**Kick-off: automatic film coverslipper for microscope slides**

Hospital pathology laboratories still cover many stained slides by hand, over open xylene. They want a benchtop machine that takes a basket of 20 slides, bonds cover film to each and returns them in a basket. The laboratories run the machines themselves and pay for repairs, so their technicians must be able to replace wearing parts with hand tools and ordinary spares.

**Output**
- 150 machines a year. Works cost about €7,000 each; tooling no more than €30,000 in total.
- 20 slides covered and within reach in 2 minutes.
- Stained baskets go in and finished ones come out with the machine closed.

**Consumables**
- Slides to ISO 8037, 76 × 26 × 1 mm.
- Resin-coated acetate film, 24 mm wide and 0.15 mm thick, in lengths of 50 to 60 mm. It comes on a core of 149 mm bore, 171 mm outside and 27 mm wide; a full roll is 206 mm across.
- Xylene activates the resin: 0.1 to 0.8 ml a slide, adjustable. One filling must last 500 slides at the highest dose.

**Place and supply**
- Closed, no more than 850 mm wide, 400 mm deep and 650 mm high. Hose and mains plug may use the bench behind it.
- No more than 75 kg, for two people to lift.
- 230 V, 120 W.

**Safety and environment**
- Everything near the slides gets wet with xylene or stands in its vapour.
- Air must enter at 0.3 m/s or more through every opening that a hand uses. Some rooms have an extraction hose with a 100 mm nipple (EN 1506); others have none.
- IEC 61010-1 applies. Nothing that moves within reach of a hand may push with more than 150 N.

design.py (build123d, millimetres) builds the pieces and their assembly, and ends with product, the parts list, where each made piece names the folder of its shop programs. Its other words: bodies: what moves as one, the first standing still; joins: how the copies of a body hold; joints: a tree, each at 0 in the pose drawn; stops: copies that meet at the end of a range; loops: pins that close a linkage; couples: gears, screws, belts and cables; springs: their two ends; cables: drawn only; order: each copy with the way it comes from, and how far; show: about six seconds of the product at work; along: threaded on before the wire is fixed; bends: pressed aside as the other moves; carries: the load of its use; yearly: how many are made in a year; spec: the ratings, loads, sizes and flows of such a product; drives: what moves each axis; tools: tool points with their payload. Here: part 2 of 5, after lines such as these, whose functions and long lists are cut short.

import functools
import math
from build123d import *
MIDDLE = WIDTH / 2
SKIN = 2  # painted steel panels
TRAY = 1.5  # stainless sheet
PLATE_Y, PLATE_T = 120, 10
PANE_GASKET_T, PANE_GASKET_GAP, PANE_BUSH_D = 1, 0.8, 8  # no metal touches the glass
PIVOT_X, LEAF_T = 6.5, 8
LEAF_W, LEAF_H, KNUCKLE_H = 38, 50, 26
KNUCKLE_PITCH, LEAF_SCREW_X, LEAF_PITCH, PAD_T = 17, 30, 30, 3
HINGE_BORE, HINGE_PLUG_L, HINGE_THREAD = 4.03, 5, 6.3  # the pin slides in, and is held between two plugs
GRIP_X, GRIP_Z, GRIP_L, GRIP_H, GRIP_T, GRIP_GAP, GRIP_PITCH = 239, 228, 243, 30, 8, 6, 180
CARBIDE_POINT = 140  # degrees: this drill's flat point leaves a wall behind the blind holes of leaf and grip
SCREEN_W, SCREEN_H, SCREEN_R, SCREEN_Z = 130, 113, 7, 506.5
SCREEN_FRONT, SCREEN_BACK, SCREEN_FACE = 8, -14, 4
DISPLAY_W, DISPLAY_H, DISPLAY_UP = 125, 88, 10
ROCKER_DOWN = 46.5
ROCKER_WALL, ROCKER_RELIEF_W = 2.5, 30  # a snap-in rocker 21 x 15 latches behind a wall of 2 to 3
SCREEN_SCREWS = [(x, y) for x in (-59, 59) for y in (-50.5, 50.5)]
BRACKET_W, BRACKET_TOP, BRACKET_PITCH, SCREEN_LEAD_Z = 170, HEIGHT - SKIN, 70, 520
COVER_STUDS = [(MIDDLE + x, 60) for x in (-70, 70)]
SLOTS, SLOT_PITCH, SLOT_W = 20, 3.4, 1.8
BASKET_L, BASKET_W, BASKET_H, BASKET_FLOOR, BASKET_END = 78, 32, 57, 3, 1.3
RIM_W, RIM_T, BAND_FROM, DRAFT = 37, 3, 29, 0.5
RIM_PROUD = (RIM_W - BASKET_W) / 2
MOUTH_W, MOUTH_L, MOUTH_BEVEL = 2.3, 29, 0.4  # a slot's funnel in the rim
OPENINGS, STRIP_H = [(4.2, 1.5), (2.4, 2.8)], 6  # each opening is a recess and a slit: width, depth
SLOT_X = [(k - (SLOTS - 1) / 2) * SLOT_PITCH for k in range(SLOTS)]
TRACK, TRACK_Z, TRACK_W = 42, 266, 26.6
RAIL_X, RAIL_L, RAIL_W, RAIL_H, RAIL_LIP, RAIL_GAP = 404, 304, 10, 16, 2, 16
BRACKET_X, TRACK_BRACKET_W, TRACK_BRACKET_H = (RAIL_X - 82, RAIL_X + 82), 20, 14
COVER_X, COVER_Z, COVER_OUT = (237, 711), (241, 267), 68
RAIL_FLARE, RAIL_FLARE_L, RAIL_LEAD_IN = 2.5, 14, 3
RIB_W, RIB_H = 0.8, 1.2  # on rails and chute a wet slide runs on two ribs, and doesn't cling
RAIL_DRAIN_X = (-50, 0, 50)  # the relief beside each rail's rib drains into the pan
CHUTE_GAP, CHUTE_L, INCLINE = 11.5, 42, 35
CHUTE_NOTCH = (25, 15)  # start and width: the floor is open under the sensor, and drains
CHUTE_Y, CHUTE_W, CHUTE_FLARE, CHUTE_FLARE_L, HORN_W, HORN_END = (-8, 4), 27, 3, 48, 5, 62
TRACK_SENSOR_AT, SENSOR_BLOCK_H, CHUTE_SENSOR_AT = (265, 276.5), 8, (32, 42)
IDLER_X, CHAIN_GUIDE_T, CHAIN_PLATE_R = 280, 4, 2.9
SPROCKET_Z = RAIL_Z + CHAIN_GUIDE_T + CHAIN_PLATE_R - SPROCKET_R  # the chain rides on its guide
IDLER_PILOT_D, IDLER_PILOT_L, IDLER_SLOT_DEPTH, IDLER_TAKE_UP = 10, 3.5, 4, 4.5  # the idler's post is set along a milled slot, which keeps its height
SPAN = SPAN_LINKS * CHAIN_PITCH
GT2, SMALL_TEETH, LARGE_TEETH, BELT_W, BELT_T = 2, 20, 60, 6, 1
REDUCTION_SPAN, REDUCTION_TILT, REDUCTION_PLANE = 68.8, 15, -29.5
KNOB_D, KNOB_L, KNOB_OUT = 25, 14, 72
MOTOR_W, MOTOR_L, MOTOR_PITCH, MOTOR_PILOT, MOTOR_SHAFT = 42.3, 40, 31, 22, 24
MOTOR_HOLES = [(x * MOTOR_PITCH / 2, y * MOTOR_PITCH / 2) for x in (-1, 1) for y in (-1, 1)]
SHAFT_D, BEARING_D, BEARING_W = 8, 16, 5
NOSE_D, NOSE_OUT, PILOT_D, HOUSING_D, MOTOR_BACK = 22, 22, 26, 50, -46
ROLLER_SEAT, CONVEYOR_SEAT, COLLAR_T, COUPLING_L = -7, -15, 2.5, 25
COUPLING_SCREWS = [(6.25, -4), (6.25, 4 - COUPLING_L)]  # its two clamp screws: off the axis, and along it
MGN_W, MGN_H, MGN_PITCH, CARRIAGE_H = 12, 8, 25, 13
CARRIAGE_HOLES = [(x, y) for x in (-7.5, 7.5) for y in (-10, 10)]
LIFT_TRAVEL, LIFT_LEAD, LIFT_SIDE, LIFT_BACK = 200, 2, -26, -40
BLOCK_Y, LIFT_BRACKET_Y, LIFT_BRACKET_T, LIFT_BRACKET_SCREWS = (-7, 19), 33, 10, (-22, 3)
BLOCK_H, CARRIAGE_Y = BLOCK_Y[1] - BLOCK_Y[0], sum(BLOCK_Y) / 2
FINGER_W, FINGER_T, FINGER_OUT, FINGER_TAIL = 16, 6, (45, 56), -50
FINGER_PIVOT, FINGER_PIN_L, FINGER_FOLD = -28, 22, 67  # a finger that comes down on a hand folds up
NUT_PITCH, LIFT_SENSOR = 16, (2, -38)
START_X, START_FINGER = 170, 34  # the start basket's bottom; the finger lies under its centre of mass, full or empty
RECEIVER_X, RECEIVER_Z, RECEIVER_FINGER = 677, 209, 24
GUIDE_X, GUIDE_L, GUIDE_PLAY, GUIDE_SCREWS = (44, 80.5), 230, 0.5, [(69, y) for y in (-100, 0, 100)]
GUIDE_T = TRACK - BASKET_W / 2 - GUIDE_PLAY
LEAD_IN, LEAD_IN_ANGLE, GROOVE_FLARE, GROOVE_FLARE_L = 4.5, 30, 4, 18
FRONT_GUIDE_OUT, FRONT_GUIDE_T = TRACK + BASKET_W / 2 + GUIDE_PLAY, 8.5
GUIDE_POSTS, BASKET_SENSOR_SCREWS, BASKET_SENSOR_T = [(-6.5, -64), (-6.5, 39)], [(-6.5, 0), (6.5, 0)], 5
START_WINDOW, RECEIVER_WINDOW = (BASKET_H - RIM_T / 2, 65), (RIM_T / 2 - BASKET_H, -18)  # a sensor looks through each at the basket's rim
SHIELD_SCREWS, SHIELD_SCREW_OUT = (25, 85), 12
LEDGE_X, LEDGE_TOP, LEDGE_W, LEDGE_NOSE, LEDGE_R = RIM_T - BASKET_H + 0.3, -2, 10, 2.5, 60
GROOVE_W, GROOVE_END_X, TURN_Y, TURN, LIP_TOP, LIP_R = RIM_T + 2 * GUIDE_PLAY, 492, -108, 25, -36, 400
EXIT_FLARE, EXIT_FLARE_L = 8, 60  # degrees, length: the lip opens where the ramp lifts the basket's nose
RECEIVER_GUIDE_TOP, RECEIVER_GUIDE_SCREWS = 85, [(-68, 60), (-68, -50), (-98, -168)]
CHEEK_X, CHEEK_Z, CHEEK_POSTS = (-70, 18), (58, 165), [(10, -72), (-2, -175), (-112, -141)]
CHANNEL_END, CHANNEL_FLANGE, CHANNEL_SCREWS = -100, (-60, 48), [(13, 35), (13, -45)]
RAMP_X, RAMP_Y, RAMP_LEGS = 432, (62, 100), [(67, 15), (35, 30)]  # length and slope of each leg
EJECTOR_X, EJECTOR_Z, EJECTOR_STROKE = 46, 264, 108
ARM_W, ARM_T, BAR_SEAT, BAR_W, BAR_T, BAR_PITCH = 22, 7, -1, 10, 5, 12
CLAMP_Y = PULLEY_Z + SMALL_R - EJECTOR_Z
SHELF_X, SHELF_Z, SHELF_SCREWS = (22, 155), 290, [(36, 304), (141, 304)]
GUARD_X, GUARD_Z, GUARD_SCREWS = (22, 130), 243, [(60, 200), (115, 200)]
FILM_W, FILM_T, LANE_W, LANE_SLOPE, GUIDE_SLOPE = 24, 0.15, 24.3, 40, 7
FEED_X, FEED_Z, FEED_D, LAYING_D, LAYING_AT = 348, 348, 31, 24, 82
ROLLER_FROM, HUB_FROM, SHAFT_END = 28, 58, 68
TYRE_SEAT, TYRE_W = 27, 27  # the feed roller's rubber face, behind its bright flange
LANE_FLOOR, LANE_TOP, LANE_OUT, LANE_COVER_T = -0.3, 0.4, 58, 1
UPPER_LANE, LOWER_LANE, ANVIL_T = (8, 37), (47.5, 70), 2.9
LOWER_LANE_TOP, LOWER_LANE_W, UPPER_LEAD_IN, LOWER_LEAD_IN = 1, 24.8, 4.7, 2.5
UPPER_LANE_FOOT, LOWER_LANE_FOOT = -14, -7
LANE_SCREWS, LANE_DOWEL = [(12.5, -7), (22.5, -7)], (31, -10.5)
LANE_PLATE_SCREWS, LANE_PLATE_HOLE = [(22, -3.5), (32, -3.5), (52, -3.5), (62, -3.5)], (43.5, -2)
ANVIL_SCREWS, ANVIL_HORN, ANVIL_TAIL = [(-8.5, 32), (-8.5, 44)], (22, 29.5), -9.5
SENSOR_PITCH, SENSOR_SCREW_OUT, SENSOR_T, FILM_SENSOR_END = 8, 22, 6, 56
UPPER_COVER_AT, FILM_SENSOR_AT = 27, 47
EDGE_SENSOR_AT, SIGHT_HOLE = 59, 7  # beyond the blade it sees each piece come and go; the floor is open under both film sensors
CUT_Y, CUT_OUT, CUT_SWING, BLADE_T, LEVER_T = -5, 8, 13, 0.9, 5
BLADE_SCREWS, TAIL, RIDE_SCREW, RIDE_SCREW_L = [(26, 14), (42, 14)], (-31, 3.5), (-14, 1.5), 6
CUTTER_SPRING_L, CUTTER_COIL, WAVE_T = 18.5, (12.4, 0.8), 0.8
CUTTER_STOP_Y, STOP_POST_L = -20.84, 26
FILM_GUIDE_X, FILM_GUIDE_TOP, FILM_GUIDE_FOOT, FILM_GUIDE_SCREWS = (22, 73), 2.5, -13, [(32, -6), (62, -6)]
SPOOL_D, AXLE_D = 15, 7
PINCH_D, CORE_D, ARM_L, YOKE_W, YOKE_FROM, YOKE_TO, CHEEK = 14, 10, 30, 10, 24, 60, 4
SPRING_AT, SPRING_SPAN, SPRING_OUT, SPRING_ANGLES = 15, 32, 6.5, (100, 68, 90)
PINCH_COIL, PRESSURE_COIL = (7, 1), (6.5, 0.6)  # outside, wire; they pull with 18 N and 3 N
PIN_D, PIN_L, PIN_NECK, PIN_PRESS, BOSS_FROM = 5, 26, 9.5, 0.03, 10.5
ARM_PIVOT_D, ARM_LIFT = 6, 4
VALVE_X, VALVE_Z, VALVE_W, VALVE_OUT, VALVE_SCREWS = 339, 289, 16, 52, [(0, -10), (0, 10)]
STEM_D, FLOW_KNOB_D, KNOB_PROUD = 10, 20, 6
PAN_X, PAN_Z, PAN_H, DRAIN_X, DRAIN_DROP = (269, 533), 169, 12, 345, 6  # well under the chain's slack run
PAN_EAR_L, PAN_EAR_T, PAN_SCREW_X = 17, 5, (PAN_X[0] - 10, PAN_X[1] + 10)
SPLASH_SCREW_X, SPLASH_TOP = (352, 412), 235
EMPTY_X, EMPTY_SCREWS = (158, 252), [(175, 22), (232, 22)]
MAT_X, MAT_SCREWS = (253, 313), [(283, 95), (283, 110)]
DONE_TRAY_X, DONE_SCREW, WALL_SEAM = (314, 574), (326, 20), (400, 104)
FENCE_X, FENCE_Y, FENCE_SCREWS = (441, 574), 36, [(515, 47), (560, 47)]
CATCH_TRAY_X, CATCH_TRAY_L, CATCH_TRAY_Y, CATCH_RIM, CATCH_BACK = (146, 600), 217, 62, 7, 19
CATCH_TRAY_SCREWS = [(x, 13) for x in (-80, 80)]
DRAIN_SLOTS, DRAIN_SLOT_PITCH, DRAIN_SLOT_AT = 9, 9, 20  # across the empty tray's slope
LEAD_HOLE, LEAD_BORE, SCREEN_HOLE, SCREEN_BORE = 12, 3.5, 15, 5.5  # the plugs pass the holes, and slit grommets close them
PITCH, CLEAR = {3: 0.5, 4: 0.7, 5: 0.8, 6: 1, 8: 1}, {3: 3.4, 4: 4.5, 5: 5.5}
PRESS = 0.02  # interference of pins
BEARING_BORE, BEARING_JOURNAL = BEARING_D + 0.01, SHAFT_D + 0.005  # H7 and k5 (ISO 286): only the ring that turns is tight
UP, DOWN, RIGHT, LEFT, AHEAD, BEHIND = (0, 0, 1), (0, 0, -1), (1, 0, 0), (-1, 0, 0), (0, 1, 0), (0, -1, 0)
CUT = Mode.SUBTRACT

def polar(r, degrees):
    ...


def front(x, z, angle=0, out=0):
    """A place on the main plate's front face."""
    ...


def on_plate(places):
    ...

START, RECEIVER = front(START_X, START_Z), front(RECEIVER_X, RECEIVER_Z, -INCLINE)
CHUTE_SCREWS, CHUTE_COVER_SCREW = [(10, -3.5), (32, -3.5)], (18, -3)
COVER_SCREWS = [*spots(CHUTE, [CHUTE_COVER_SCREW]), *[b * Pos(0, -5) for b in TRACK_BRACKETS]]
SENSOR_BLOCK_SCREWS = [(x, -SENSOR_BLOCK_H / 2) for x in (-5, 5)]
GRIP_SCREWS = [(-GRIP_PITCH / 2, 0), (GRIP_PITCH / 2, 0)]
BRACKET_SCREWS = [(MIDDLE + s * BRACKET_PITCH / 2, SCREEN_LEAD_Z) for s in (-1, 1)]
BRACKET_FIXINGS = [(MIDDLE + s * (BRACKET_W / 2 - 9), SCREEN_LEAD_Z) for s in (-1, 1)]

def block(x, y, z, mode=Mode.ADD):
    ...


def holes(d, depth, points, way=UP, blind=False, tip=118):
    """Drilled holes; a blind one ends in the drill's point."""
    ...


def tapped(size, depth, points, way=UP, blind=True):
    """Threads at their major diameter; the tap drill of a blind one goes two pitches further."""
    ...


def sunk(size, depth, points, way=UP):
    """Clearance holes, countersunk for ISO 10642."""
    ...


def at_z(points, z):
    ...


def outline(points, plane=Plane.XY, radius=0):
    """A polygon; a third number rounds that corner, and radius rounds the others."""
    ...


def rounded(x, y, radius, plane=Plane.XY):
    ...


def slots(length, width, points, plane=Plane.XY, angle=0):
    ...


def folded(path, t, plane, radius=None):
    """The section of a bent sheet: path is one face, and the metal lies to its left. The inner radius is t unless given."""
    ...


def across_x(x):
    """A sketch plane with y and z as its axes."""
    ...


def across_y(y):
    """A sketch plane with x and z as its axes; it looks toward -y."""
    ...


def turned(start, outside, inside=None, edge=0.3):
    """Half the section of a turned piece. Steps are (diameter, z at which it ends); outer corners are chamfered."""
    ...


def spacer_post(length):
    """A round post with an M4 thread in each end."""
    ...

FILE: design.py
def make_hinge_leaf():
    r = LEAF_T / 2
    with BuildPart() as part:
        block((-r, LEAF_W - r), (-r, r), (-LEAF_H / 2, LEAF_H / 2))
        block((-r, r + 0.2), (-r, r), (-KNUCKLE_H / 2 - 0.1, KNUCKLE_H / 2 + 0.1), CUT)
        holes(HINGE_BORE, LEAF_H, [(0, 0, -LEAF_H / 2)])
        for s, inward in ((-1, UP), (1, DOWN)):
            tapped(5, HINGE_THREAD, [(0, 0, s * LEAF_H / 2)], inward)
        tapped(4, 5.5, [(LEAF_SCREW_X - PIVOT_X, r, s * LEAF_PITCH / 2) for s in (-1, 1)], BEHIND, blind=False)
        holes(3.3, 6.6, [(LEAF_SCREW_X - PIVOT_X, r, s * LEAF_PITCH / 2) for s in (-1, 1)], BEHIND, True, CARBIDE_POINT)
    return part.part


def pane_clamp(t):
    with BuildPart() as part:
        extrude(rounded((-8, 8), (-LEAF_H / 2, LEAF_H / 2), 2), t)
        holes(CLEAR[4], t, [(0, s * LEAF_PITCH / 2, 0) for s in (-1, 1)])
    return part.part


def make_hinge_pad():
    return pane_clamp(PAD_T)


def make_pane_gasket():
    return pane_clamp(PANE_GASKET_T)


def make_door_grip():
    with BuildPart() as part:
        extrude(rounded((-GRIP_L / 2, GRIP_L / 2), (-GRIP_H / 2, GRIP_H / 2), 11), GRIP_T)
        tapped(4, 5.3, at_z(GRIP_SCREWS, 0), blind=False)
        holes(3.3, 6.4, at_z(GRIP_SCREWS, 0), blind=True, tip=CARBIDE_POINT)
    return part.part


def bush(outer, bore, length):
    with BuildPart() as part:
        revolve(turned(0, [(outer, length)], [(bore, length)], 0.2), Axis.Z)
    return part.part


def make_grip_spacer():
    return bush(14, CLEAR[4], GRIP_GAP)


def make_door_striker():
    with BuildPart() as part:
        extrude(rounded((-15, 15), (-5, 5), 2), 1)
    return part.part


def screen_outline(plane):
    return rounded((-SCREEN_W / 2, SCREEN_W / 2), (-SCREEN_H / 2, SCREEN_H / 2), SCREEN_R, plane)


def display_outline(inset, radius, z):
    x, y = DISPLAY_W / 2 - inset, DISPLAY_H / 2 - inset
    return rounded((-x, x), (DISPLAY_UP - y, DISPLAY_UP + y), radius, Plane.XY.offset(z))


def make_screen_housing():
    back, room = Plane.XY.offset(SCREEN_BACK), SCREEN_FRONT - SCREEN_FACE - SCREEN_BACK
    x, y, bay = SCREEN_W / 2 - 5, SCREEN_H / 2 - 5, SCREEN_H / 2 - 2.5
    with BuildPart() as part:
        extrude(screen_outline(back), SCREEN_FRONT - SCREEN_BACK)
        extrude(outline([(-x, -y, 10), (-26, -y, 10), (-18, -bay, 10), (18, -bay, 10), (26, -y, 10), (x, -y, 10), (x, y, 10), (-x, y, 10)], back), room, mode=CUT)
        extrude(display_outline(-0.2, 5.2, SCREEN_FRONT), -2, mode=CUT)
        extrude(display_outline(6, 5, SCREEN_FRONT), -SCREEN_FACE, mode=CUT)
        extrude(rounded((-9.9, 9.9), (-ROCKER_DOWN - 6.75, -ROCKER_DOWN + 6.75), 1.3, Plane.XY.offset(SCREEN_FRONT)), -SCREEN_FACE, mode=CUT)
        relief = rounded((-ROCKER_RELIEF_W / 2, ROCKER_RELIEF_W / 2), (-bay, bay - 2 * ROCKER_DOWN), 4.5, Plane.XY.offset(SCREEN_FRONT - SCREEN_FACE))
        extrude(relief, SCREEN_FACE - ROCKER_WALL, mode=CUT)
        tapped(3, 7, at_z(SCREEN_SCREWS, SCREEN_BACK))
    return part.part


def make_screen_back():
    with BuildPart() as part:
        extrude(screen_outline(Plane.XY), SKIN)
        sunk(3, SKIN, at_z(SCREEN_SCREWS, 0))
        holes(5.4, SKIN, [(x - MIDDLE, z - SCREEN_Z, 0) for x, z in BRACKET_SCREWS])
        holes(SCREEN_HOLE, SKIN, [(0, SCREEN_LEAD_Z - SCREEN_Z, 0)])
    return part.part


def make_screen_bracket():
    near, low = SKIN - SCREEN_BACK, SCREEN_LEAD_Z - 12
    with BuildPart() as part:
        extrude(folded([(PLATE_Y, low), (PLATE_Y, BRACKET_TOP), (near, BRACKET_TOP), (near, low)], SKIN, across_x(-BRACKET_W / 2)), BRACKET_W)
        holes(CLEAR[4], SKIN, [(x - MIDDLE, near, z) for x, z in BRACKET_SCREWS], AHEAD)
        holes(10, SKIN, [(x - MIDDLE, PLATE_Y, z) for x, z in BRACKET_SCREWS], BEHIND)  # for the driver
        holes(CLEAR[4], SKIN, [(x - MIDDLE, PLATE_Y, z) for x, z in BRACKET_FIXINGS], BEHIND)
        holes(10, SKIN, [(x - MIDDLE, near, z) for x, z in BRACKET_FIXINGS], AHEAD)  # for the driver
        holes(SCREEN_HOLE, PLATE_Y, [(0, 0, SCREEN_LEAD_Z)], AHEAD)
        holes(CLEAR[5], SKIN, [(x - MIDDLE, y, BRACKET_TOP) for x, y in COVER_STUDS], DOWN)
    return part.part


# ---------------------------------------------------------------- bay
def make_empty_tray():
    """The emptied basket lands on the slope and slides to the lip; what drips on the slope runs through its slots into the catch tray."""
    left, right = EMPTY_X
    finger, foot, rise = START_X + START_FINGER, 56, (60, 80)  # a flat long enough for the basket to fall clear of the finger
    with BuildPart() as part:
        extrude(folded([(-25, 32), (-17, 38), (6, 0), (foot, 0), (foot + rise[0], rise[1])], TRAY, across_x(left)), right - left - 2 * TRAY - 1)
        extrude(folded([(right - 10, 0), (right, 0), (right, 20)], TRAY, across_y(36)), 26)
        extrude(outline([(10, 5), (40, 5), (50, CATCH_RIM + 1), (118, CATCH_RIM + 1, 2), (118, 100, 4), (70, 100, 14), (45, 48, 14), (10, 48, 14)], across_x(right - TRAY)), TRAY)
        slope = Plane((finger, foot, 0), RIGHT, (0, -rise[1], rise[0]))
        extrude(rounded((-10, 10), (28, 120), 0, slope), 2 * TRAY, both=True, mode=CUT)  # way for the lift's finger
        drains = [((k - (DRAIN_SLOTS - 1) / 2) * DRAIN_SLOT_PITCH, DRAIN_SLOT_AT) for k in range(DRAIN_SLOTS)]
        extrude(slots(16, 3, drains, slope, 45), 2 * TRAY, both=True, mode=CUT)
        holes(CLEAR[4], TRAY, at_z(EMPTY_SCREWS, 0))
    return part.part


def make_catch_tray():
    with BuildPart() as part:
        extrude(folded([(CATCH_TRAY_Y, CATCH_RIM), (CATCH_TRAY_Y, 0), (PLATE_Y, 0), (PLATE_Y, CATCH_BACK)], TRAY, across_x(-CATCH_TRAY_L / 2)), CATCH_TRAY_L)
        holes(CLEAR[4], TRAY, [(x, PLATE_Y, z) for x, z in CATCH_TRAY_SCREWS], BEHIND)
    return part.part


def make_tray_end():
    """Welded tight to each end of a catch tray."""
    with BuildPart() as part:
        extrude(outline([(CATCH_TRAY_Y, 0, 2 * TRAY), (PLATE_Y, 0, 2 * TRAY), (PLATE_Y, CATCH_RIM), (CATCH_TRAY_Y, CATCH_RIM)], across_x(-TRAY / 2)), TRAY)
    return part.part


def make_bottle_mat():
    (left, right), notch_x, notch_y, back = MAT_X, CATCH_TRAY_X[0] + CATCH_TRAY_L / 2 + TRAY + 1, CATCH_TRAY_Y - 1, PLATE_Y - 2
    with BuildPart() as part:
        extrude(outline([(left, 2), (right, 2), (right, back), (notch_x, back), (notch_x, notch_y, 1), (left, notch_y)], radius=2), TRAY)
        holes(CLEAR[4], TRAY, at_z(MAT_SCREWS, 0))
    return part.part


def make_finished_tray():
    """A tongue of its floor is folded up as the ramp on which the full basket comes in."""
    (left, right), (near, far), back = DONE_TRAY_X, RAMP_Y, 105
    ramp = [Vector(RAMP_X - 10, 0), Vector(RAMP_X, 0)]
    for leg in RAMP_LEGS:
        ramp.append(ramp[-1] + polar(*leg))
    with BuildPart() as part:
        extrude(folded([(left, 20), (left, 0), (right, 0)], TRAY, across_y(far)), far - 2)
        block((RAMP_X - 6, right), (near - 3, far), (0, TRAY), CUT)
        extrude(folded([(p.X, p.Y) for p in ramp], TRAY, across_y(far)), far - near)
        extrude(outline([(2, 10), (far, 10), (far, 52, 3), (2, 52, 16)], across_x(left)), TRAY)
        extrude(folded([(back - 15, 0), (back, 0), (back, 20)], TRAY, across_x(left + 5)), RAMP_X - 7 - left - 5)
        extrude(outline([(left + 5, 4), (GROOVE_END_X - 4, 4, 3), (GROOVE_END_X - 4, 105, 5), (left + 5, 105, 5)], across_y(back)), TRAY)
        extrude(slots(60, TRAY, [WALL_SEAM], across_y(back), -65), TRAY, mode=CUT)  # a slanted seam in the back wall
        holes(CLEAR[4], TRAY, at_z([DONE_SCREW, *FENCE_SCREWS], 0))
    return part.part


def make_basket_fence():
    left, right = FENCE_X
    with BuildPart() as part:
        extrude(folded([(FENCE_Y, 12), (FENCE_Y, 0), (FENCE_Y + 18, 0)], TRAY, across_x(left + 55)), right - left - 55)
        extrude(outline([(left, 4, 3), (right, 4), (right, 30, 2), (left, 30, 5)], across_y(FENCE_Y + TRAY)), TRAY)
        holes(CLEAR[4], TRAY, at_z(FENCE_SCREWS, 0))
    return part.part


def make_receiver_channel():
    """The receiving basket slides down it on its bottom, until it hangs by its rim."""
    wall, (low, high) = FRONT_GUIDE_OUT, CHANNEL_FLANGE
    with BuildPart() as part:
        block((0, TRAY), (CHANNEL_END, BASKET_L), (20, wall - TRAY - 1))
        extrude(folded([(TRAY, 30), (TRAY, wall + TRAY), (-14, wall + TRAY)], TRAY, across_y(BASKET_L)), BASKET_L)
        extrude(folded([(0, 30), (0, 0), (22, 0)], TRAY, across_y(high)), high - low)
        holes(CLEAR[4], TRAY, at_z(CHANNEL_SCREWS, 0))
    return part.part


def make_drip_pan():
    """Two thumb screws hold its ears; it comes out through the bay for cleaning."""
    left, right = PAN_X
    half = [(left - PAN_EAR_L, 0, 0), (left - PAN_EAR_L, PAN_EAR_T, 0), (left, PAN_EAR_T, 5.5), (left, COVER_OUT, 0)]
    with BuildPart() as part:
        extrude(outline(half + [(left + right - x, z, r) for x, z, r in half[::-1]], across_y(PAN_H)), PAN_H)
        extrude(rounded((left + 4, right - 4), (5, COVER_OUT - 10), 6, across_y(PAN_H)), PAN_H - 4, mode=CUT)
        holes(CLEAR[4], PAN_EAR_T, [(x, PAN_H / 2, 0) for x in PAN_SCREW_X])
        tapped(3, 6, [(x, PAN_H / 2, COVER_OUT) for x in SPLASH_SCREW_X], DOWN)
        tapped(5, 4, [(DRAIN_X, 0, TRACK)], AHEAD, blind=False)
    return part.part


def make_splash_guard():
    with BuildPart() as part:
        extrude(rounded((SPLASH_SCREW_X[0] - 9, SPLASH_SCREW_X[1] + 9), (0, SPLASH_TOP - PAN_Z), 6), TRAY)
        holes(CLEAR[3], TRAY, [(x, PAN_H / 2, 0) for x in SPLASH_SCREW_X])
    return part.part


# ---------------------------------------------------------------- baskets and lifts
END_WINDOW, END_SLIT, RIM_FROM = ((-9, 9), (8, BAND_FROM)), SLOT_X[-1] + SLOT_PITCH, BASKET_H - RIM_T


def basket_room():
    """The inside, which is open at the bottom so that the ejector bar passes through. Each slot is a funnel and two unbroken grooves."""
    x, flare = BASKET_L / 2 - BASKET_END, 2 * (RIM_FROM - BAND_FROM) * math.tan(math.radians(DRAFT))

    def section(width, length, z):
        return rounded((-width / 2, width / 2), (-length / 2, length / 2), 0, Plane.XY.offset(z))

    with BuildPart() as slot:
        throat = section(SLOT_W + flare, TRACK_W + flare, RIM_FROM)
        loft([section(MOUTH_W + 2 * MOUTH_BEVEL, MOUTH_L + 2 * MOUTH_BEVEL, BASKET_H), section(MOUTH_W, MOUTH_L, BASKET_H - MOUTH_BEVEL), throat], ruled=True)
        extrude(throat, BAND_FROM - RIM_FROM - 0.5, taper=DRAFT)
    with BuildPart() as part:
        extrude(rounded((-x, x), (-11.2, 11.2), 1, Plane.XY.offset(BASKET_H)), BASKET_FLOOR - BASKET_H, taper=DRAFT)
        extrude(rounded((0.8 - x, x - 0.8), (-7, 7), 1, Plane.XY.offset(BASKET_FLOOR)), -BASKET_FLOOR, taper=DRAFT)
        with Locations(*[(k, 0) for k in SLOT_X]):
            add(slot.part)
        for s in (-1, 1):  # cores out the corners
            extrude(Pos(s * END_SLIT, 0) * section(1.4 + flare, TRACK_W + flare, BASKET_H), BAND_FROM - BASKET_H - 0.5, taper=DRAFT)
    return part.part


def make_basket():
    x, y, room, edge = BASKET_L / 2, BASKET_W / 2, basket_room(), END_SLIT + MOUTH_W / 2
    notch = [(-MOUTH_W / 2, STRIP_H), (-SLOT_W / 2 - 0.1, BASKET_FLOOR - 0.3), (SLOT_W / 2 + 0.1, BASKET_FLOOR - 0.3), (MOUTH_W / 2, STRIP_H)]
    window = [(-edge, BAND_FROM), *[(k + u, z) for k in (-END_SLIT, *SLOT_X, END_SLIT) for u, z in notch], (edge, BAND_FROM)]
    low, high = BAND_FROM + RIM_T + 0.5, RIM_FROM - 0.5
    with BuildPart() as part:
        block((-x, x), (-y, y), (0, BASKET_H))
        chamfer(part.edges().group_by(Axis.Z)[0], 1)
        for z in (BAND_FROM, RIM_FROM):  # a flange at half height, and the rim
            block((-x, x), (-RIM_W / 2, RIM_W / 2), (z, z + RIM_T))
        add(room, mode=CUT)
        block((-x, x), *END_WINDOW, CUT)
        # Xylene drains through a window and eleven openings in each side; the window's serrated sill takes the slides' ends
        for side in (Plane((0, -y, 0), RIGHT, BEHIND), Plane((0, y, 0), LEFT, AHEAD)):
            extrude(outline(window, side), -6, taper=DRAFT, mode=CUT)
            for width, depth in OPENINGS:
                with BuildSketch(side):
                    with Locations((0, (low + high) / 2)):
                        with GridLocations(2 * SLOT_PITCH, 0, SLOTS // 2 + 1, 1):
                            Rectangle(width, high - low)
                extrude(amount=-depth, taper=DRAFT, mode=CUT)
    return part.part


def ramp_in(x, top, face, depth):
    """The lead-in at a guide's upper end; depth is measured from its face, along z."""
    foot = top - abs(depth) / math.tan(math.radians(LEAD_IN_ANGLE))
    extrude(outline([(top, face), (top, face + depth), (foot, face)], across_x(x[0])), x[1] - x[0], mode=CUT)


def rim_groove(face, length, way):
    """The groove in which the start basket's rim runs; its mouth is flared both ways."""
    (low, top), left, right = length, RIM_FROM - GUIDE_PLAY, BASKET_H + GUIDE_PLAY
    side = [(left, low), (right, low), (right, top - GROOVE_FLARE_L), (right + GROOVE_FLARE, top), (left - GROOVE_FLARE, top), (left, top - GROOVE_FLARE_L)]
    extrude(outline(side, Plane.XY.offset(face)), way * RIM_PROUD, mode=CUT)
    ramp_in(GUIDE_X, top, face, way * LEAD_IN)


def sensor_seat(window):
    x, y = window
    holes(CLEAR[3], FRONT_GUIDE_T, [(x, y, 0)])
    tapped(3, FRONT_GUIDE_T, [(x + u, y + v, 0) for u, v in BASKET_SENSOR_SCREWS], blind=False)


GUIDE_SPAN = (-GUIDE_L / 2, GUIDE_L / 2)


def make_start_guide():
    with BuildPart() as part:
        block(GUIDE_X, GUIDE_SPAN, (0, GUIDE_T))
        rim_groove(GUIDE_T, GUIDE_SPAN, -1)
        tapped(4, 11.5, at_z(GUIDE_SCREWS, 0))
        tapped(3, 8, [(GUIDE_X[1], y, SHIELD_SCREW_OUT) for y in SHIELD_SCREWS], LEFT)
    return part.part


def make_front_guide():
    left, low, step, high, flange_way = -14, -80, 47, 120, (22, 42)
    with BuildPart() as part:
        extrude(outline([(left, low), (70, low), (70, high), (GUIDE_X[0], high), (GUIDE_X[0], step, 5), (left, step)], radius=2), FRONT_GUIDE_T)
        rim_groove(0, (low, high), 1)
        block(flange_way, (low, high), (0, RIM_PROUD), CUT)
        ramp_in((left, flange_way[0]), step, 0, RIM_PROUD - 0.2)
        sunk(4, FRONT_GUIDE_T, at_z(GUIDE_POSTS, FRONT_GUIDE_T), DOWN)
        sensor_seat(START_WINDOW)
    return part.part


def beside_ledge(offset, top, radius, beyond=0):
    """A line at a distance under the ledge: its upper end, its rounded corner, and its end over the ramp."""
    x, y = LEDGE_X + offset, TURN_Y - offset * math.tan(math.radians(TURN / 2))
    run = ((RECEIVER * Pos(x, y)).position.X - GROOVE_END_X) / math.sin(math.radians(INCLINE + TURN))
    u, v = polar(run + beyond, 270 - TURN)
    return [(x, top), (x, y, radius), (x + u, y + v)]


def discharge_groove(face, way):
    """Open at the top, where the empty basket is laid in; further down a lip closes over the rim, so that the basket can't tip.
    Toward the end the lip opens again, and leaves the basket free to turn onto the ramp."""
    plane, lip, top = Plane.XY.offset(face), LEDGE_X - GROOVE_W, RECEIVER_GUIDE_TOP
    extrude(outline(beside_ledge(0, top, LEDGE_R, 10) + beside_ledge(-GROOVE_W, top, LIP_R, 10)[::-1], plane), way * RIM_PROUD, mode=CUT)
    mouth = [(lip - 20, LIP_TOP), (lip - 6, LIP_TOP), (lip + 1, LIP_TOP - 16), (LEDGE_X, LEDGE_TOP - 10), (LEDGE_X + LEDGE_NOSE, LEDGE_TOP), (0, LEDGE_TOP), (0, top), (lip - 20, top)]
    extrude(outline(mouth, plane), way * RIM_PROUD, mode=CUT)
    end, wide = beside_ledge(0, top, LEDGE_R)[-1], GROOVE_W + (EXIT_FLARE_L + 10) * math.tan(math.radians(EXIT_FLARE))
    flare = [(-10, 0), (EXIT_FLARE_L, 0), (EXIT_FLARE_L, GROOVE_W), (-10, wide)]
    extrude(outline(flare, Plane((*end, face), polar(1, 90 - TURN), UP)), way * RIM_PROUD, mode=CUT)


def make_receiver_guide():
    top, nose = RECEIVER_GUIDE_TOP, LEDGE_X + LEDGE_NOSE
    side = beside_ledge(LEDGE_W, LEDGE_TOP, LEDGE_R + LEDGE_W) + beside_ledge(-22, top, LEDGE_R)[::-1] + [(nose, top), (nose, LEDGE_TOP, 6.5)]
    with BuildPart() as part:
        extrude(outline(side), GUIDE_T)
        discharge_groove(GUIDE_T, -1)
        ramp_in((LEDGE_X, LEDGE_X + LEDGE_W), LEDGE_TOP, GUIDE_T, 0.5 - RIM_PROUD)
        tapped(4, 11.5, at_z(RECEIVER_GUIDE_SCREWS, 0))
    return part.part


def make_receiver_cheek():
    """The front half of the discharge; its left edge is upright, and the two edges next to it are level."""
    (left, right), (low, high), slope = CHEEK_X, CHEEK_Z, math.radians(INCLINE)

    def level(x, z):
        return x, (z - RECEIVER_Z + x * math.sin(slope)) / math.cos(slope)

    ends = [tuple((RECEIVER.inverse() * front(GROOVE_END_X, z)).position)[:2] for z in CHEEK_Z]
    flange_way = [beside_ledge(k, 0, LEDGE_R + k, 10) for k in (LEDGE_W, RIM_FROM - BAND_FROM + 2)]
    with BuildPart() as part:
        extrude(outline([(left, LEDGE_TOP), (right, LEDGE_TOP), level(right, low), *ends, (*level(left, high), 20)], radius=2), FRONT_GUIDE_T)
        discharge_groove(0, 1)
        extrude(outline(flange_way[0] + flange_way[1][::-1]), RIM_PROUD, mode=CUT)
        ramp_in(CHEEK_X, LEDGE_TOP, 0, LEAD_IN)
        sunk(4, FRONT_GUIDE_T, at_z(CHEEK_POSTS, FRONT_GUIDE_T), DOWN)
        sensor_seat(RECEIVER_WINDOW)
    return part.part


def make_guide_post():
    return spacer_post(FRONT_GUIDE_OUT)


def make_slide_shield():
    """Keeps all slides but the lowest in the basket."""
    lean = polar(17, 62)
    with BuildPart() as part:
        extrude(folded([(lean[0], 106 + lean[1]), (0, 106), (0, 3.5)], TRAY, Plane.XY.offset(2)), 54)
        holes(CLEAR[3], TRAY, [(0, y, SHIELD_SCREW_OUT) for y in SHIELD_SCREWS], RIGHT)
    return part.part


def make_lift_block():
    """The finger lies in a channel, with its tail under the block; the channel's upper edge stops it when it folds."""
    face, (low, high), channel = -PLATE_T - CARRIAGE_H, BLOCK_Y, (-FINGER_W / 2 - 0.2, FINGER_W / 2 + 0.2)
    screws = [(LIFT_SIDE + x, CARRIAGE_Y + y) for y, x in CARRIAGE_HOLES]
    with BuildPart() as part:
        block((LIFT_SIDE - 23, FINGER_PIN_L / 2), BLOCK_Y, (face - 30, face))
        block(channel, (low, 0), (face - 30, face), CUT)
        block(channel, BLOCK_Y, (FINGER_PIVOT - 2, face), CUT)
        holes(10.4, BLOCK_H, [(LIFT_SIDE, low, LIFT_BACK)], AHEAD)
        holes(CLEAR[3], 30, at_z(screws, face - 30))
        holes(6.5, 30 - ARM_T, at_z(screws, face - 30))
        holes(CLEAR[3], BLOCK_H, [(LIFT_SIDE, low, LIFT_BACK + s * NUT_PITCH / 2) for s in (-1, 1)], AHEAD)
        holes(3 - PRESS, FINGER_PIN_L + 1, [(FINGER_PIN_L / 2, -FINGER_T / 2, FINGER_PIVOT)], LEFT, True)
    return part.part


def lift_finger(tip):
    with BuildPart() as part:
        extrude(rounded((-FINGER_W / 2, FINGER_W / 2), (FINGER_TAIL, tip), 3, Plane.XZ), FINGER_T)
        holes(3.04, FINGER_W, [(-FINGER_W / 2, -FINGER_T / 2, FINGER_PIVOT)], RIGHT)
    return part.part


def make_lift_finger():
    """Short, so that the emptied basket tips off it toward the front."""
    return lift_finger(FINGER_OUT[0])


def make_receiver_finger():
    """It reaches under both sides of the basket's end, beyond the plumb line of a part-filled one."""
    return lift_finger(FINGER_OUT[1])


def make_lift_bracket():
    low = LIFT_BRACKET_Y
    with BuildPart() as part:
        extrude(outline([(LIFT_SIDE - 23, -PLATE_T), (10, -PLATE_T), (10, LIFT_BACK - 23, 4), (LIFT_SIDE - 23, LIFT_BACK - 23, 4)], across_y(low + LIFT_BRACKET_T)), LIFT_BRACKET_T)
        holes(MOTOR_PILOT + 0.1, LIFT_BRACKET_T, [(LIFT_SIDE, low, LIFT_BACK)], AHEAD)
        holes(CLEAR[3], LIFT_BRACKET_T, [(LIFT_SIDE + x, low, LIFT_BACK + z) for x, z in MOTOR_HOLES], AHEAD)
        tapped(8, LIFT_BRACKET_T, [(LIFT_SENSOR[0], low, LIFT_SENSOR[1])], AHEAD, blind=False)  # M8 x 1
        tapped(4, 11.5, [(x, low + LIFT_BRACKET_T / 2, -PLATE_T) for x in LIFT_BRACKET_SCREWS], DOWN)
    return part.part


# ---------------------------------------------------------------- ejector and shelf
def make_ejector_arm():
    back, face, neck, lug = CARRIAGE_H, CARRIAGE_H + ARM_T, BAR_SEAT - 5, -15.5
    side = [(13.5, back), (13.5, face), (BAR_SEAT, face), (BAR_SEAT, TRACK + 6), (neck, TRACK + 6), (neck, face), (CLAMP_Y, face), (CLAMP_Y, back),
            (CLAMP_Y + BELT_T, back), (CLAMP_Y + BELT_T, 4), (lug, 4), (lug, back)]
    with BuildPart() as part:
        extrude(outline(side, across_x(-ARM_W / 2)), ARM_W)
        holes(CLEAR[3], ARM_T, at_z(CARRIAGE_HOLES, back))
        tapped(3, 5, [(s * BAR_PITCH / 2, BAR_SEAT, TRACK) for s in (-1, 1)], BEHIND, blind=False)
        tapped(3, 6, [(s * 4, CLAMP_Y, back + ARM_T / 2) for s in (-1, 1)], AHEAD)
    return part.part


def make_ejector_bar():
    with BuildPart() as part:
        extrude(rounded((-ARM_W / 2, START_X - 2 - EJECTOR_X), (-BAR_W / 2, BAR_W / 2), 2), BAR_T)
        sunk(3, BAR_T, [(s * BAR_PITCH / 2, 0, BAR_T) for s in (-1, 1)], DOWN)
    return part.part


def make_belt_clamp():
    with BuildPart() as part:
        extrude(rounded((-9, 9), (4, CARRIAGE_H + ARM_T + 1), 1.5, Plane.XZ), 3)
        holes(CLEAR[3], 3, [(s * 4, 0, CARRIAGE_H + ARM_T / 2) for s in (-1, 1)], BEHIND)
    return part.part


def make_idler_spacer():
    return bush(8, 5.2, 3.5)


def make_bottle_shelf():
    with BuildPart() as part:
        extrude(folded([(PLATE_Y - SKIN, 24), (PLATE_Y - SKIN, 0), (18, 0), (18, -14)], SKIN, across_x(SHELF_X[0])), SHELF_X[1] - SHELF_X[0])
        holes(CLEAR[4], SKIN, [(x, PLATE_Y, z - SHELF_Z) for x, z in SHELF_SCREWS], BEHIND)
    return part.part


def make_ejector_guard():
    riser = PLATE_Y - 22.5
    with BuildPart() as part:
        extrude(folded([(PLATE_Y, -50), (PLATE_Y, -28), (riser, -28), (riser, 0), (22, 0), (22, -20)], TRAY, across_x(GUARD_X[0])), GUARD_X[1] - GUARD_X[0])
        holes(CLEAR[4], TRAY, [(x, PLATE_Y, z - GUARD_Z) for x, z in GUARD_SCREWS], BEHIND)
    return part.part


# ---------------------------------------------------------------- conveyor
RAIL_SCREW_Y = RAIL_GAP / 2 + RAIL_W / 2


def make_track_rail():
    x, edge = RAIL_L / 2, TRACK_W / 2
    with BuildPart() as part:
        block((-x, x), (RAIL_GAP / 2, RAIL_GAP / 2 + RAIL_W), (0, RAIL_H))
        chamfer(part.edges().filter_by(Axis.Y).group_by(Axis.Z)[-1], RAIL_LIP + RAIL_LEAD_IN)
        wall = [(x, edge + RAIL_FLARE), (x - RAIL_FLARE_L, edge), (RAIL_FLARE_L - x, edge), (-x, edge + RAIL_FLARE)]
        for inner, depth in ((0, RAIL_LIP), (RAIL_GAP / 2 + RIB_W, RAIL_LIP + RIB_H)):  # the way for the slide, and the relief beside its rib
            extrude(outline([(-x, inner), (x, inner), *wall], Plane.XY.offset(RAIL_H)), -depth, mode=CUT)
        holes(3.2, RAIL_H - RAIL_LIP - RIB_H, [(p, (RAIL_GAP / 2 + RIB_W + edge) / 2, 0) for p in RAIL_DRAIN_X])
        tapped(4, 7.5, [(p - RAIL_X, RAIL_SCREW_Y, 0) for p in BRACKET_X])
    return part.part


def make_track_bracket():
    with BuildPart() as part:
        block((-TRACK_BRACKET_W / 2, TRACK_BRACKET_W / 2), (-TRACK_BRACKET_H, 0), (0, COVER_OUT))
        holes(CLEAR[4], TRACK_BRACKET_H, [(0, 0, TRACK + s * RAIL_SCREW_Y) for s in (-1, 1)], BEHIND)
        tapped(3, 7.5, [(0, 0, TRACK)], BEHIND)
        tapped(4, 11.5, [(x, -TRACK_BRACKET_H / 2, 0) for x in (-5, 5)])
        tapped(3, 7, [(0, -5, COVER_OUT)], DOWN)
    return part.part


def make_chain_guide():
    x = BRACKET_X[1] - RAIL_X
    with BuildPart() as part:
        extrude(rounded((-x - 8, x + 8), (-6, 6), 3), CHAIN_GUIDE_T)
        sunk(3, CHAIN_GUIDE_T, at_z([(-x, 0), (x, 0)], CHAIN_GUIDE_T), DOWN)
    return part.part

def make_track_cover():
    """It comes off forward and then down, with both knobs in place."""
    (left, right), (low, high), tab = COVER_X, COVER_Z, 10  # the forked tab steadies the stem of the flow knob
    with BuildPart() as part:
        extrude(outline([(left, low), (right, low), (right, high), (VALVE_X + tab, high), (VALVE_X + tab, VALVE_Z + tab), (VALVE_X - tab, VALVE_Z + tab), (VALVE_X - tab, high), (left, high)], radius=3), SKIN)
        extrude(slots(2 * tab + STEM_D + 0.4, STEM_D + 0.4, [(VALVE_X, VALVE_Z + tab)], angle=90), SKIN, mode=CUT)
        holes(KNOB_D + 3, SKIN, [(IDLER_X + SPAN, SPROCKET_Z, 0)])
        holes(CLEAR[3], SKIN, at_z(on_plate(COVER_SCREWS), 0))
    return part.part


def make_slide_chute():
    """Two horns lead the slide on to the basket's rim; the floor ends short of the slides that are in the basket."""
    (low, high), half, end, (notch, notch_w) = CHUTE_Y, CHUTE_W / 2, CHUTE_L - 3, CHUTE_NOTCH

    def about_track(side):
        return [(x, TRACK - z, r) for x, z, r in side] + [(x, TRACK + z, r) for x, z, r in side[::-1]]

    horns = about_track([(CHUTE_L, half + HORN_W, 3), (HORN_END, half + HORN_W, 0), (HORN_END, half, 0), (end, half, 3), (end, notch_w / 2, 0), (notch, notch_w / 2, 3)])
    with BuildPart() as part:
        extrude(outline([(0, 0), (CHUTE_L, 0), *horns, (CHUTE_L, COVER_OUT), (0, COVER_OUT)], across_y(high)), high - low)
        extrude(outline(about_track([(0, half + CHUTE_FLARE, 0), (CHUTE_FLARE_L, half, 0)]), across_y(high)), high + RIB_H, mode=CUT)
        for s in (-1, 1):
            block((0, end), (-RIB_H, 0), (TRACK + s * RAIL_GAP / 2, TRACK + s * (RAIL_GAP / 2 + RIB_W)))
        tapped(4, 11.5, at_z(CHUTE_SCREWS, 0))
        tapped(3, 7, at_z([CHUTE_COVER_SCREW], COVER_OUT), DOWN)
    return part.part


def make_sensor_block():
    """Holds a slide sensor: one over the start of the track, one over the chute."""
    with BuildPart() as part:
        block((-10, 10), (-SENSOR_BLOCK_H, 0), (0, SENSOR_SCREW_OUT + 5))
        tapped(4, 11.5, at_z(SENSOR_BLOCK_SCREWS, 0))
        tapped(3, SENSOR_BLOCK_H, sensor_screws(0, 0), BEHIND, blind=False)
    return part.part


def make_idler_post():
    with BuildPart() as part:
        revolve(turned(-IDLER_PILOT_L, [(IDLER_PILOT_D - 0.02, 0), (16, TRACK - 6), (11, TRACK - 4.5), (SHAFT_D - 0.02, TRACK + 4.3)]), Axis.Z)
        tapped(5, 14, [(0, 0, -IDLER_PILOT_L)])
        tapped(4, 8.5, [(0, 0, TRACK + 4.3)], DOWN)
    return part.part


def housing(back, seat, room):
    """Carries two 688 bearings, and pilots in the main plate."""
    inside = [*room, (BEARING_BORE, seat + BEARING_W), (BEARING_D - 2.4, NOSE_OUT - BEARING_W), (BEARING_BORE, NOSE_OUT)]
    with BuildPart() as part:
        revolve(turned(back, [(HOUSING_D, -PLATE_T), (PILOT_D - 0.03, -0.5), (NOSE_D, NOSE_OUT)], inside), Axis.Z)
        holes(CLEAR[3], -PLATE_T - back, at_z(MOTOR_HOLES, back))
        if room:
            holes(4.2, HOUSING_D / 2, [(x, HOUSING_D / 2, ROLLER_SEAT - COLLAR_T + z) for x, z in COUPLING_SCREWS], BEHIND)  # for the key, in line with the coupling's screws
    return part.part


def make_spindle_housing():
    return housing(MOTOR_BACK, ROLLER_SEAT, [(MOTOR_PILOT + 0.05, ROLLER_SEAT)])


def make_conveyor_housing():
    return housing(CONVEYOR_SEAT, CONVEYOR_SEAT, [])


def shaft(back, seat, collar, end, flats):
    with BuildPart() as part:
        revolve(turned(back, [(SHAFT_D - 0.02, seat), (BEARING_JOURNAL, NOSE_OUT), (10, collar), (SHAFT_D - 0.02, end)]), Axis.Z)
        for z in flats:
            block((-5, 5), (SHAFT_D / 2 - 0.5, 5), (z - 3, z + 3), CUT)
    return part.part


ROLLER_SCREW_OUT, SPROCKET_FROM = (HUB_FROM + SHAFT_END) / 2, 30
CONVEYOR_FLATS = (CONVEYOR_SEAT - COLLAR_T - 3.5, SPROCKET_FROM + 4.5, KNOB_OUT + KNOB_L / 2)


def make_roller_shaft():
    return shaft(ROLLER_SEAT - COLLAR_T - 11.5, ROLLER_SEAT - 1, ROLLER_FROM, SHAFT_END, [ROLLER_SCREW_OUT])


def make_conveyor_shaft():
    return shaft(REDUCTION_PLANE - 4.5, CONVEYOR_SEAT - 1, SPROCKET_FROM, KNOB_OUT + KNOB_L, CONVEYOR_FLATS)


def make_bearing_collar():
    return bush(10.4, SHAFT_D + 0.1, COLLAR_T)


def make_motor_spacer():
    return bush(7, CLEAR[3], -PLATE_T - MOTOR_BACK)


def make_conveyor_knob():
    with BuildPart() as part:
        revolve(turned(0, [(KNOB_D, KNOB_L)], [(SHAFT_D, KNOB_L)], 0.5), Axis.Z)
        tapped(3, KNOB_D / 2, [(0, KNOB_D / 2, KNOB_L / 2)], BEHIND, blind=False)
    return part.part


# ---------------------------------------------------------------- film head
def drive_roller(*steps):
    with BuildPart() as part:
        revolve(turned(ROLLER_FROM, [*steps, (14, SHAFT_END)], [(SHAFT_D, SHAFT_END)], 0.5), Axis.Z)
        tapped(3, 7, [(0, 7, ROLLER_SCREW_OUT)], BEHIND, blind=False)
    return part.part


def make_feed_roller():
    return drive_roller((TYRE_SEAT, ROLLER_FROM + TYRE_W), (FEED_D, HUB_FROM))


def make_feed_tyre():
    with BuildPart() as part:
        revolve(turned(0, [(FEED_D, TYRE_W)], [(TYRE_SEAT + 0.04, TYRE_W)], 0), Axis.Z)
    return part.part


def make_laying_roller():
    return drive_roller((LAYING_D, YOKE_TO - CHEEK - 1))


def make_arm_yoke():
    heel, toe, near, far = -7, ARM_L + 5, YOKE_FROM + CHEEK, YOKE_TO - CHEEK
    boss = [(SPRING_AT - 5, YOKE_FROM, 3), (SPRING_AT - 5, BOSS_FROM), (SPRING_AT + 5, BOSS_FROM), (SPRING_AT + 5, YOKE_FROM, 3)]
    side = [(heel, YOKE_FROM), *boss, (toe, YOKE_FROM), (toe, near), (7, near, 3), (7, far, 3), (toe, far), (toe, YOKE_TO), (heel, YOKE_TO)]
    with BuildPart() as part:
        extrude(outline(side, across_y(YOKE_W / 2)), YOKE_W)
        holes(ARM_PIVOT_D, YOKE_TO - YOKE_FROM, [(0, 0, YOKE_FROM)])
        holes(4 - PRESS, YOKE_TO - YOKE_FROM, [(ARM_L, 0, YOKE_FROM)])
        holes(PIN_D - PIN_PRESS, near - BOSS_FROM, [(SPRING_AT, 0, BOSS_FROM)])
    return part.part


CLIP_OUT = YOKE_TO + 0.15


def make_arm_post():
    journal = ARM_PIVOT_D - 0.05
    with BuildPart() as part:
        revolve(turned(0, [(20, 4), (10, YOKE_FROM - 0.1), (journal, CLIP_OUT), (5, CLIP_OUT + 0.75), (journal, CLIP_OUT + 2.5)]), Axis.Z)
        tapped(4, 11.5, [(0, 0, 0)])
    return part.part


def make_spring_pin():
    """The spring's hook lies in its neck. On an arm its tip runs in a hole of the main plate, which stops the arm."""
    with BuildPart() as part:
        revolve(turned(0, [(PIN_D, PIN_NECK - 1), (PIN_D - 1, PIN_NECK + 1), (PIN_D, PIN_L)]), Axis.Z)
    return part.part


CORE_L = YOKE_TO - YOKE_FROM - 2 * CHEEK - 0.4


def make_roller_core():
    return bush(CORE_D, 4.05, CORE_L)


def make_roller_sleeve():
    with BuildPart() as part:
        revolve(turned(0, [(PINCH_D, FILM_W)], [(CORE_D + 0.04, FILM_W)], 0), Axis.Z)
    return part.part


ARM_SPRING_L = SPRING_SPAN - PIN_D  # the stretched coil alone; with a hook of 4.5 at each end it spans 36, round the necks of both pins


def coil(outer, wire, length):
    with BuildPart() as part:
        revolve(turned(0, [(outer, length)], [(outer - 2 * wire, length)], 0), Axis.Z)
    return part.part


def make_pinch_spring():
    return coil(*PINCH_COIL, ARM_SPRING_L)


def make_pressure_spring():
    return coil(*PRESSURE_COIL, ARM_SPRING_L)


def make_cutter_spring():
    return coil(*CUTTER_COIL, CUTTER_SPRING_L)


def film_groove(length, top, width=LANE_W):
    block(length, (LANE_FLOOR, top), (TRACK - width / 2, TRACK + width / 2), CUT)


def lead_in(part, size):
    """Bevels the edge at which the film's end comes in."""
    chamfer(part.edges().filter_by(Axis.Z).group_by(Axis.Y)[-1].sort_by(Axis.X)[0], size)


def sensor_screws(x, y):
    return [(x + s * SENSOR_PITCH / 2, y, SENSOR_SCREW_OUT) for s in (-1, 1)]


def make_film_guide():
    with BuildPart() as part:
        block(FILM_GUIDE_X, (FILM_GUIDE_FOOT, FILM_GUIDE_TOP), (0, YOKE_TO))
        film_groove(FILM_GUIDE_X, FILM_GUIDE_TOP)
        holes(SIGHT_HOLE, LANE_FLOOR - FILM_GUIDE_FOOT, [(FILM_SENSOR_AT, LANE_FLOOR, TRACK)], BEHIND)
        tapped(4, 11.5, at_z(FILM_GUIDE_SCREWS, 0))
        tapped(3, 7, sensor_screws(FILM_SENSOR_AT, FILM_GUIDE_TOP), BEHIND)
    return part.part


def make_upper_lane():
    end = UPPER_LANE[1]
    with BuildPart() as part:
        block(UPPER_LANE, (UPPER_LANE_FOOT, LANE_TOP), (0, LANE_OUT))
        lead_in(part, UPPER_LEAD_IN)
        film_groove(UPPER_LANE, LANE_TOP)
        tapped(4, 11.5, at_z(LANE_SCREWS, 0))
        holes(3 + PRESS, 5.5, at_z([LANE_DOWEL], 0), blind=True)
        tapped(3, 6, at_z(LANE_PLATE_SCREWS[:2], LANE_OUT), DOWN)
        tapped(3, 6, sensor_screws(UPPER_COVER_AT, LANE_TOP), BEHIND)
        tapped(3, 6, [(end, y, z) for y, z in ANVIL_SCREWS], LEFT)
        tapped(4, 7.5, [(end, CUT_Y, CUT_OUT)], LEFT)
    return part.part


LOWER_LANE_FROM = SENSOR_SCREW_OUT - 4


def make_lower_lane():
    with BuildPart() as part:
        block(LOWER_LANE, (LOWER_LANE_FOOT, LOWER_LANE_TOP), (LOWER_LANE_FROM, LANE_OUT))
        lead_in(part, LOWER_LEAD_IN)
        film_groove(LOWER_LANE, LOWER_LANE_TOP, LOWER_LANE_W)
        holes(SIGHT_HOLE, LANE_FLOOR - LOWER_LANE_FOOT, [(EDGE_SENSOR_AT, LANE_FLOOR, TRACK)], BEHIND)
        tapped(3, 6, at_z(LANE_PLATE_SCREWS[2:], LANE_OUT), DOWN)
        tapped(3, LOWER_LANE_TOP - LOWER_LANE_FOOT, sensor_screws(EDGE_SENSOR_AT, LOWER_LANE_TOP), BEHIND, blind=False)
    return part.part


def lane_cover(start, end, window):
    with BuildPart() as part:
        extrude(rounded((start, end), (LOWER_LANE_FROM, LANE_OUT - 0.5), 1.5, across_y(LANE_COVER_T)), LANE_COVER_T)
        holes(CLEAR[3], LANE_COVER_T, sensor_screws(0, 0), AHEAD)
        if window:
            extrude(slots(16, 6, [(0, TRACK)], across_y(LANE_COVER_T), 90), LANE_COVER_T, mode=CUT)
    return part.part


def make_upper_lane_cover():
    return lane_cover(UPPER_LANE[0] + 2 - UPPER_COVER_AT, UPPER_LANE[1] - 0.5 - UPPER_COVER_AT, False)


def make_lower_lane_cover():
    return lane_cover(LOWER_LANE[0] + 2 - EDGE_SENSOR_AT, LOWER_LANE[1] - EDGE_SENSOR_AT, True)


def make_lane_plate():
    """Ties the two halves of the lane together in front of the blade."""
    with BuildPart() as part:
        extrude(rounded((17, 67), (-8, 6), 1.5), 3)
        sunk(3, 3, at_z(LANE_PLATE_SCREWS, 3), DOWN)
        holes(2.5, 3, at_z([LANE_PLATE_HOLE], 0))
    return part.part


def make_anvil():
    """The open blade stays on its horn, beside the film, and so can't land on the edge. Its tail reaches past the pivot, and carries the lever's ride screw."""
    (near, far), end = ANVIL_HORN, LANE_OUT - 0.5
    with BuildPart() as part:
        extrude(outline([(UPPER_LANE_FOOT, near), (CUT_Y - 5.5, ANVIL_TAIL, 1), (CUT_Y + 5, ANVIL_TAIL, 1), (6, near), (6, far, 1), (LANE_FLOOR, far), (LANE_FLOOR, end), (UPPER_LANE_FOOT, end)], Plane.YZ), ANVIL_T)
        sunk(3, ANVIL_T, [(ANVIL_T, y, z) for y, z in ANVIL_SCREWS], LEFT)
        holes(CLEAR[4], ANVIL_T, [(0, CUT_Y, CUT_OUT)], RIGHT)
    return part.part


BLADE_EDGE, BLADE_BEVEL = [(19, 1.75), (49, 4.25)], 30


def make_blade():
    """Its edge is raked, so that it cuts from one side of the film to the other."""
    (x0, y0), (x1, y1) = BLADE_EDGE
    with BuildPart() as part:
        extrude(outline([(x0, y0), (x1, y1), (x1, 19, 1), (x0, 19, 1)]), -BLADE_T)
        bevel = Plane((x0, y0, 0), (y0 - y1, x1 - x0, 0), (x0 - x1, y0 - y1, 0))
        run = BLADE_T / math.tan(math.radians(BLADE_BEVEL))
        extrude(outline([(0, 0), (run, BLADE_T), (0, BLADE_T)], bevel), 40, both=True, mode=CUT)
        holes(CLEAR[3], BLADE_T, at_z(BLADE_SCREWS, 0), DOWN)
    return part.part


def make_blade_lever():
    """The solenoid pulls its tail; the tab on top lets a finger cut too. Like a scissor blade it rests on the anvil at two places only,
    the edge and the ride screw, with the wave washer pressing between them: 7 N at the film's far edge. The screw is set for the last of the cut."""
    x, y = TAIL
    side = [(x - 5.5, y - 4.5, 3), (-9, -3.5, 4), (-4, -6.5, 4), (6, -6.5, 4), (17, 9, 3), (49, 9, 1.5), (49, 36, 3), (39, 36, 3), (36, 19, 4), (13, 19, 5), (2, 6.5, 4), (-9, 5.5, 4), (x - 5.5, y + 4.5, 3)]
    with BuildPart() as part:
        extrude(outline(side), -LEVER_T)
        holes(7, LEVER_T, [(0, 0, 0)], DOWN)
        extrude(slots(4.4, 3.1, [TAIL], angle=-CUT_SWING / 2), -LEVER_T, mode=CUT)
        tapped(3, LEVER_T, at_z([*BLADE_SCREWS, RIDE_SCREW], 0), DOWN, blind=False)
    return part.part


BUSH_L = BLADE_T + LEVER_T + WAVE_T  # it stands on the anvil, and has no shoulder: the lever floats on it


def make_blade_bush():
    return bush(6.94, 4.2, BUSH_L)


def make_stop_post():
    """One stands at each end of a lift's way; another, with a rubber sleeve on it, stops the opening blade's tail."""
    with BuildPart() as part:
        revolve(turned(0, [(CORE_D, STOP_POST_L)]), Axis.Z)
        tapped(4, 11.5, [(0, 0, 0)])
    return part.part


# ---------------------------------------------------------------- reel and spools
SPOOL_L = FILM_W - 3
SPOOL_FROM = TRACK - SPOOL_L / 2


def make_guide_spool():
    return bush(SPOOL_D, AXLE_D, SPOOL_L)
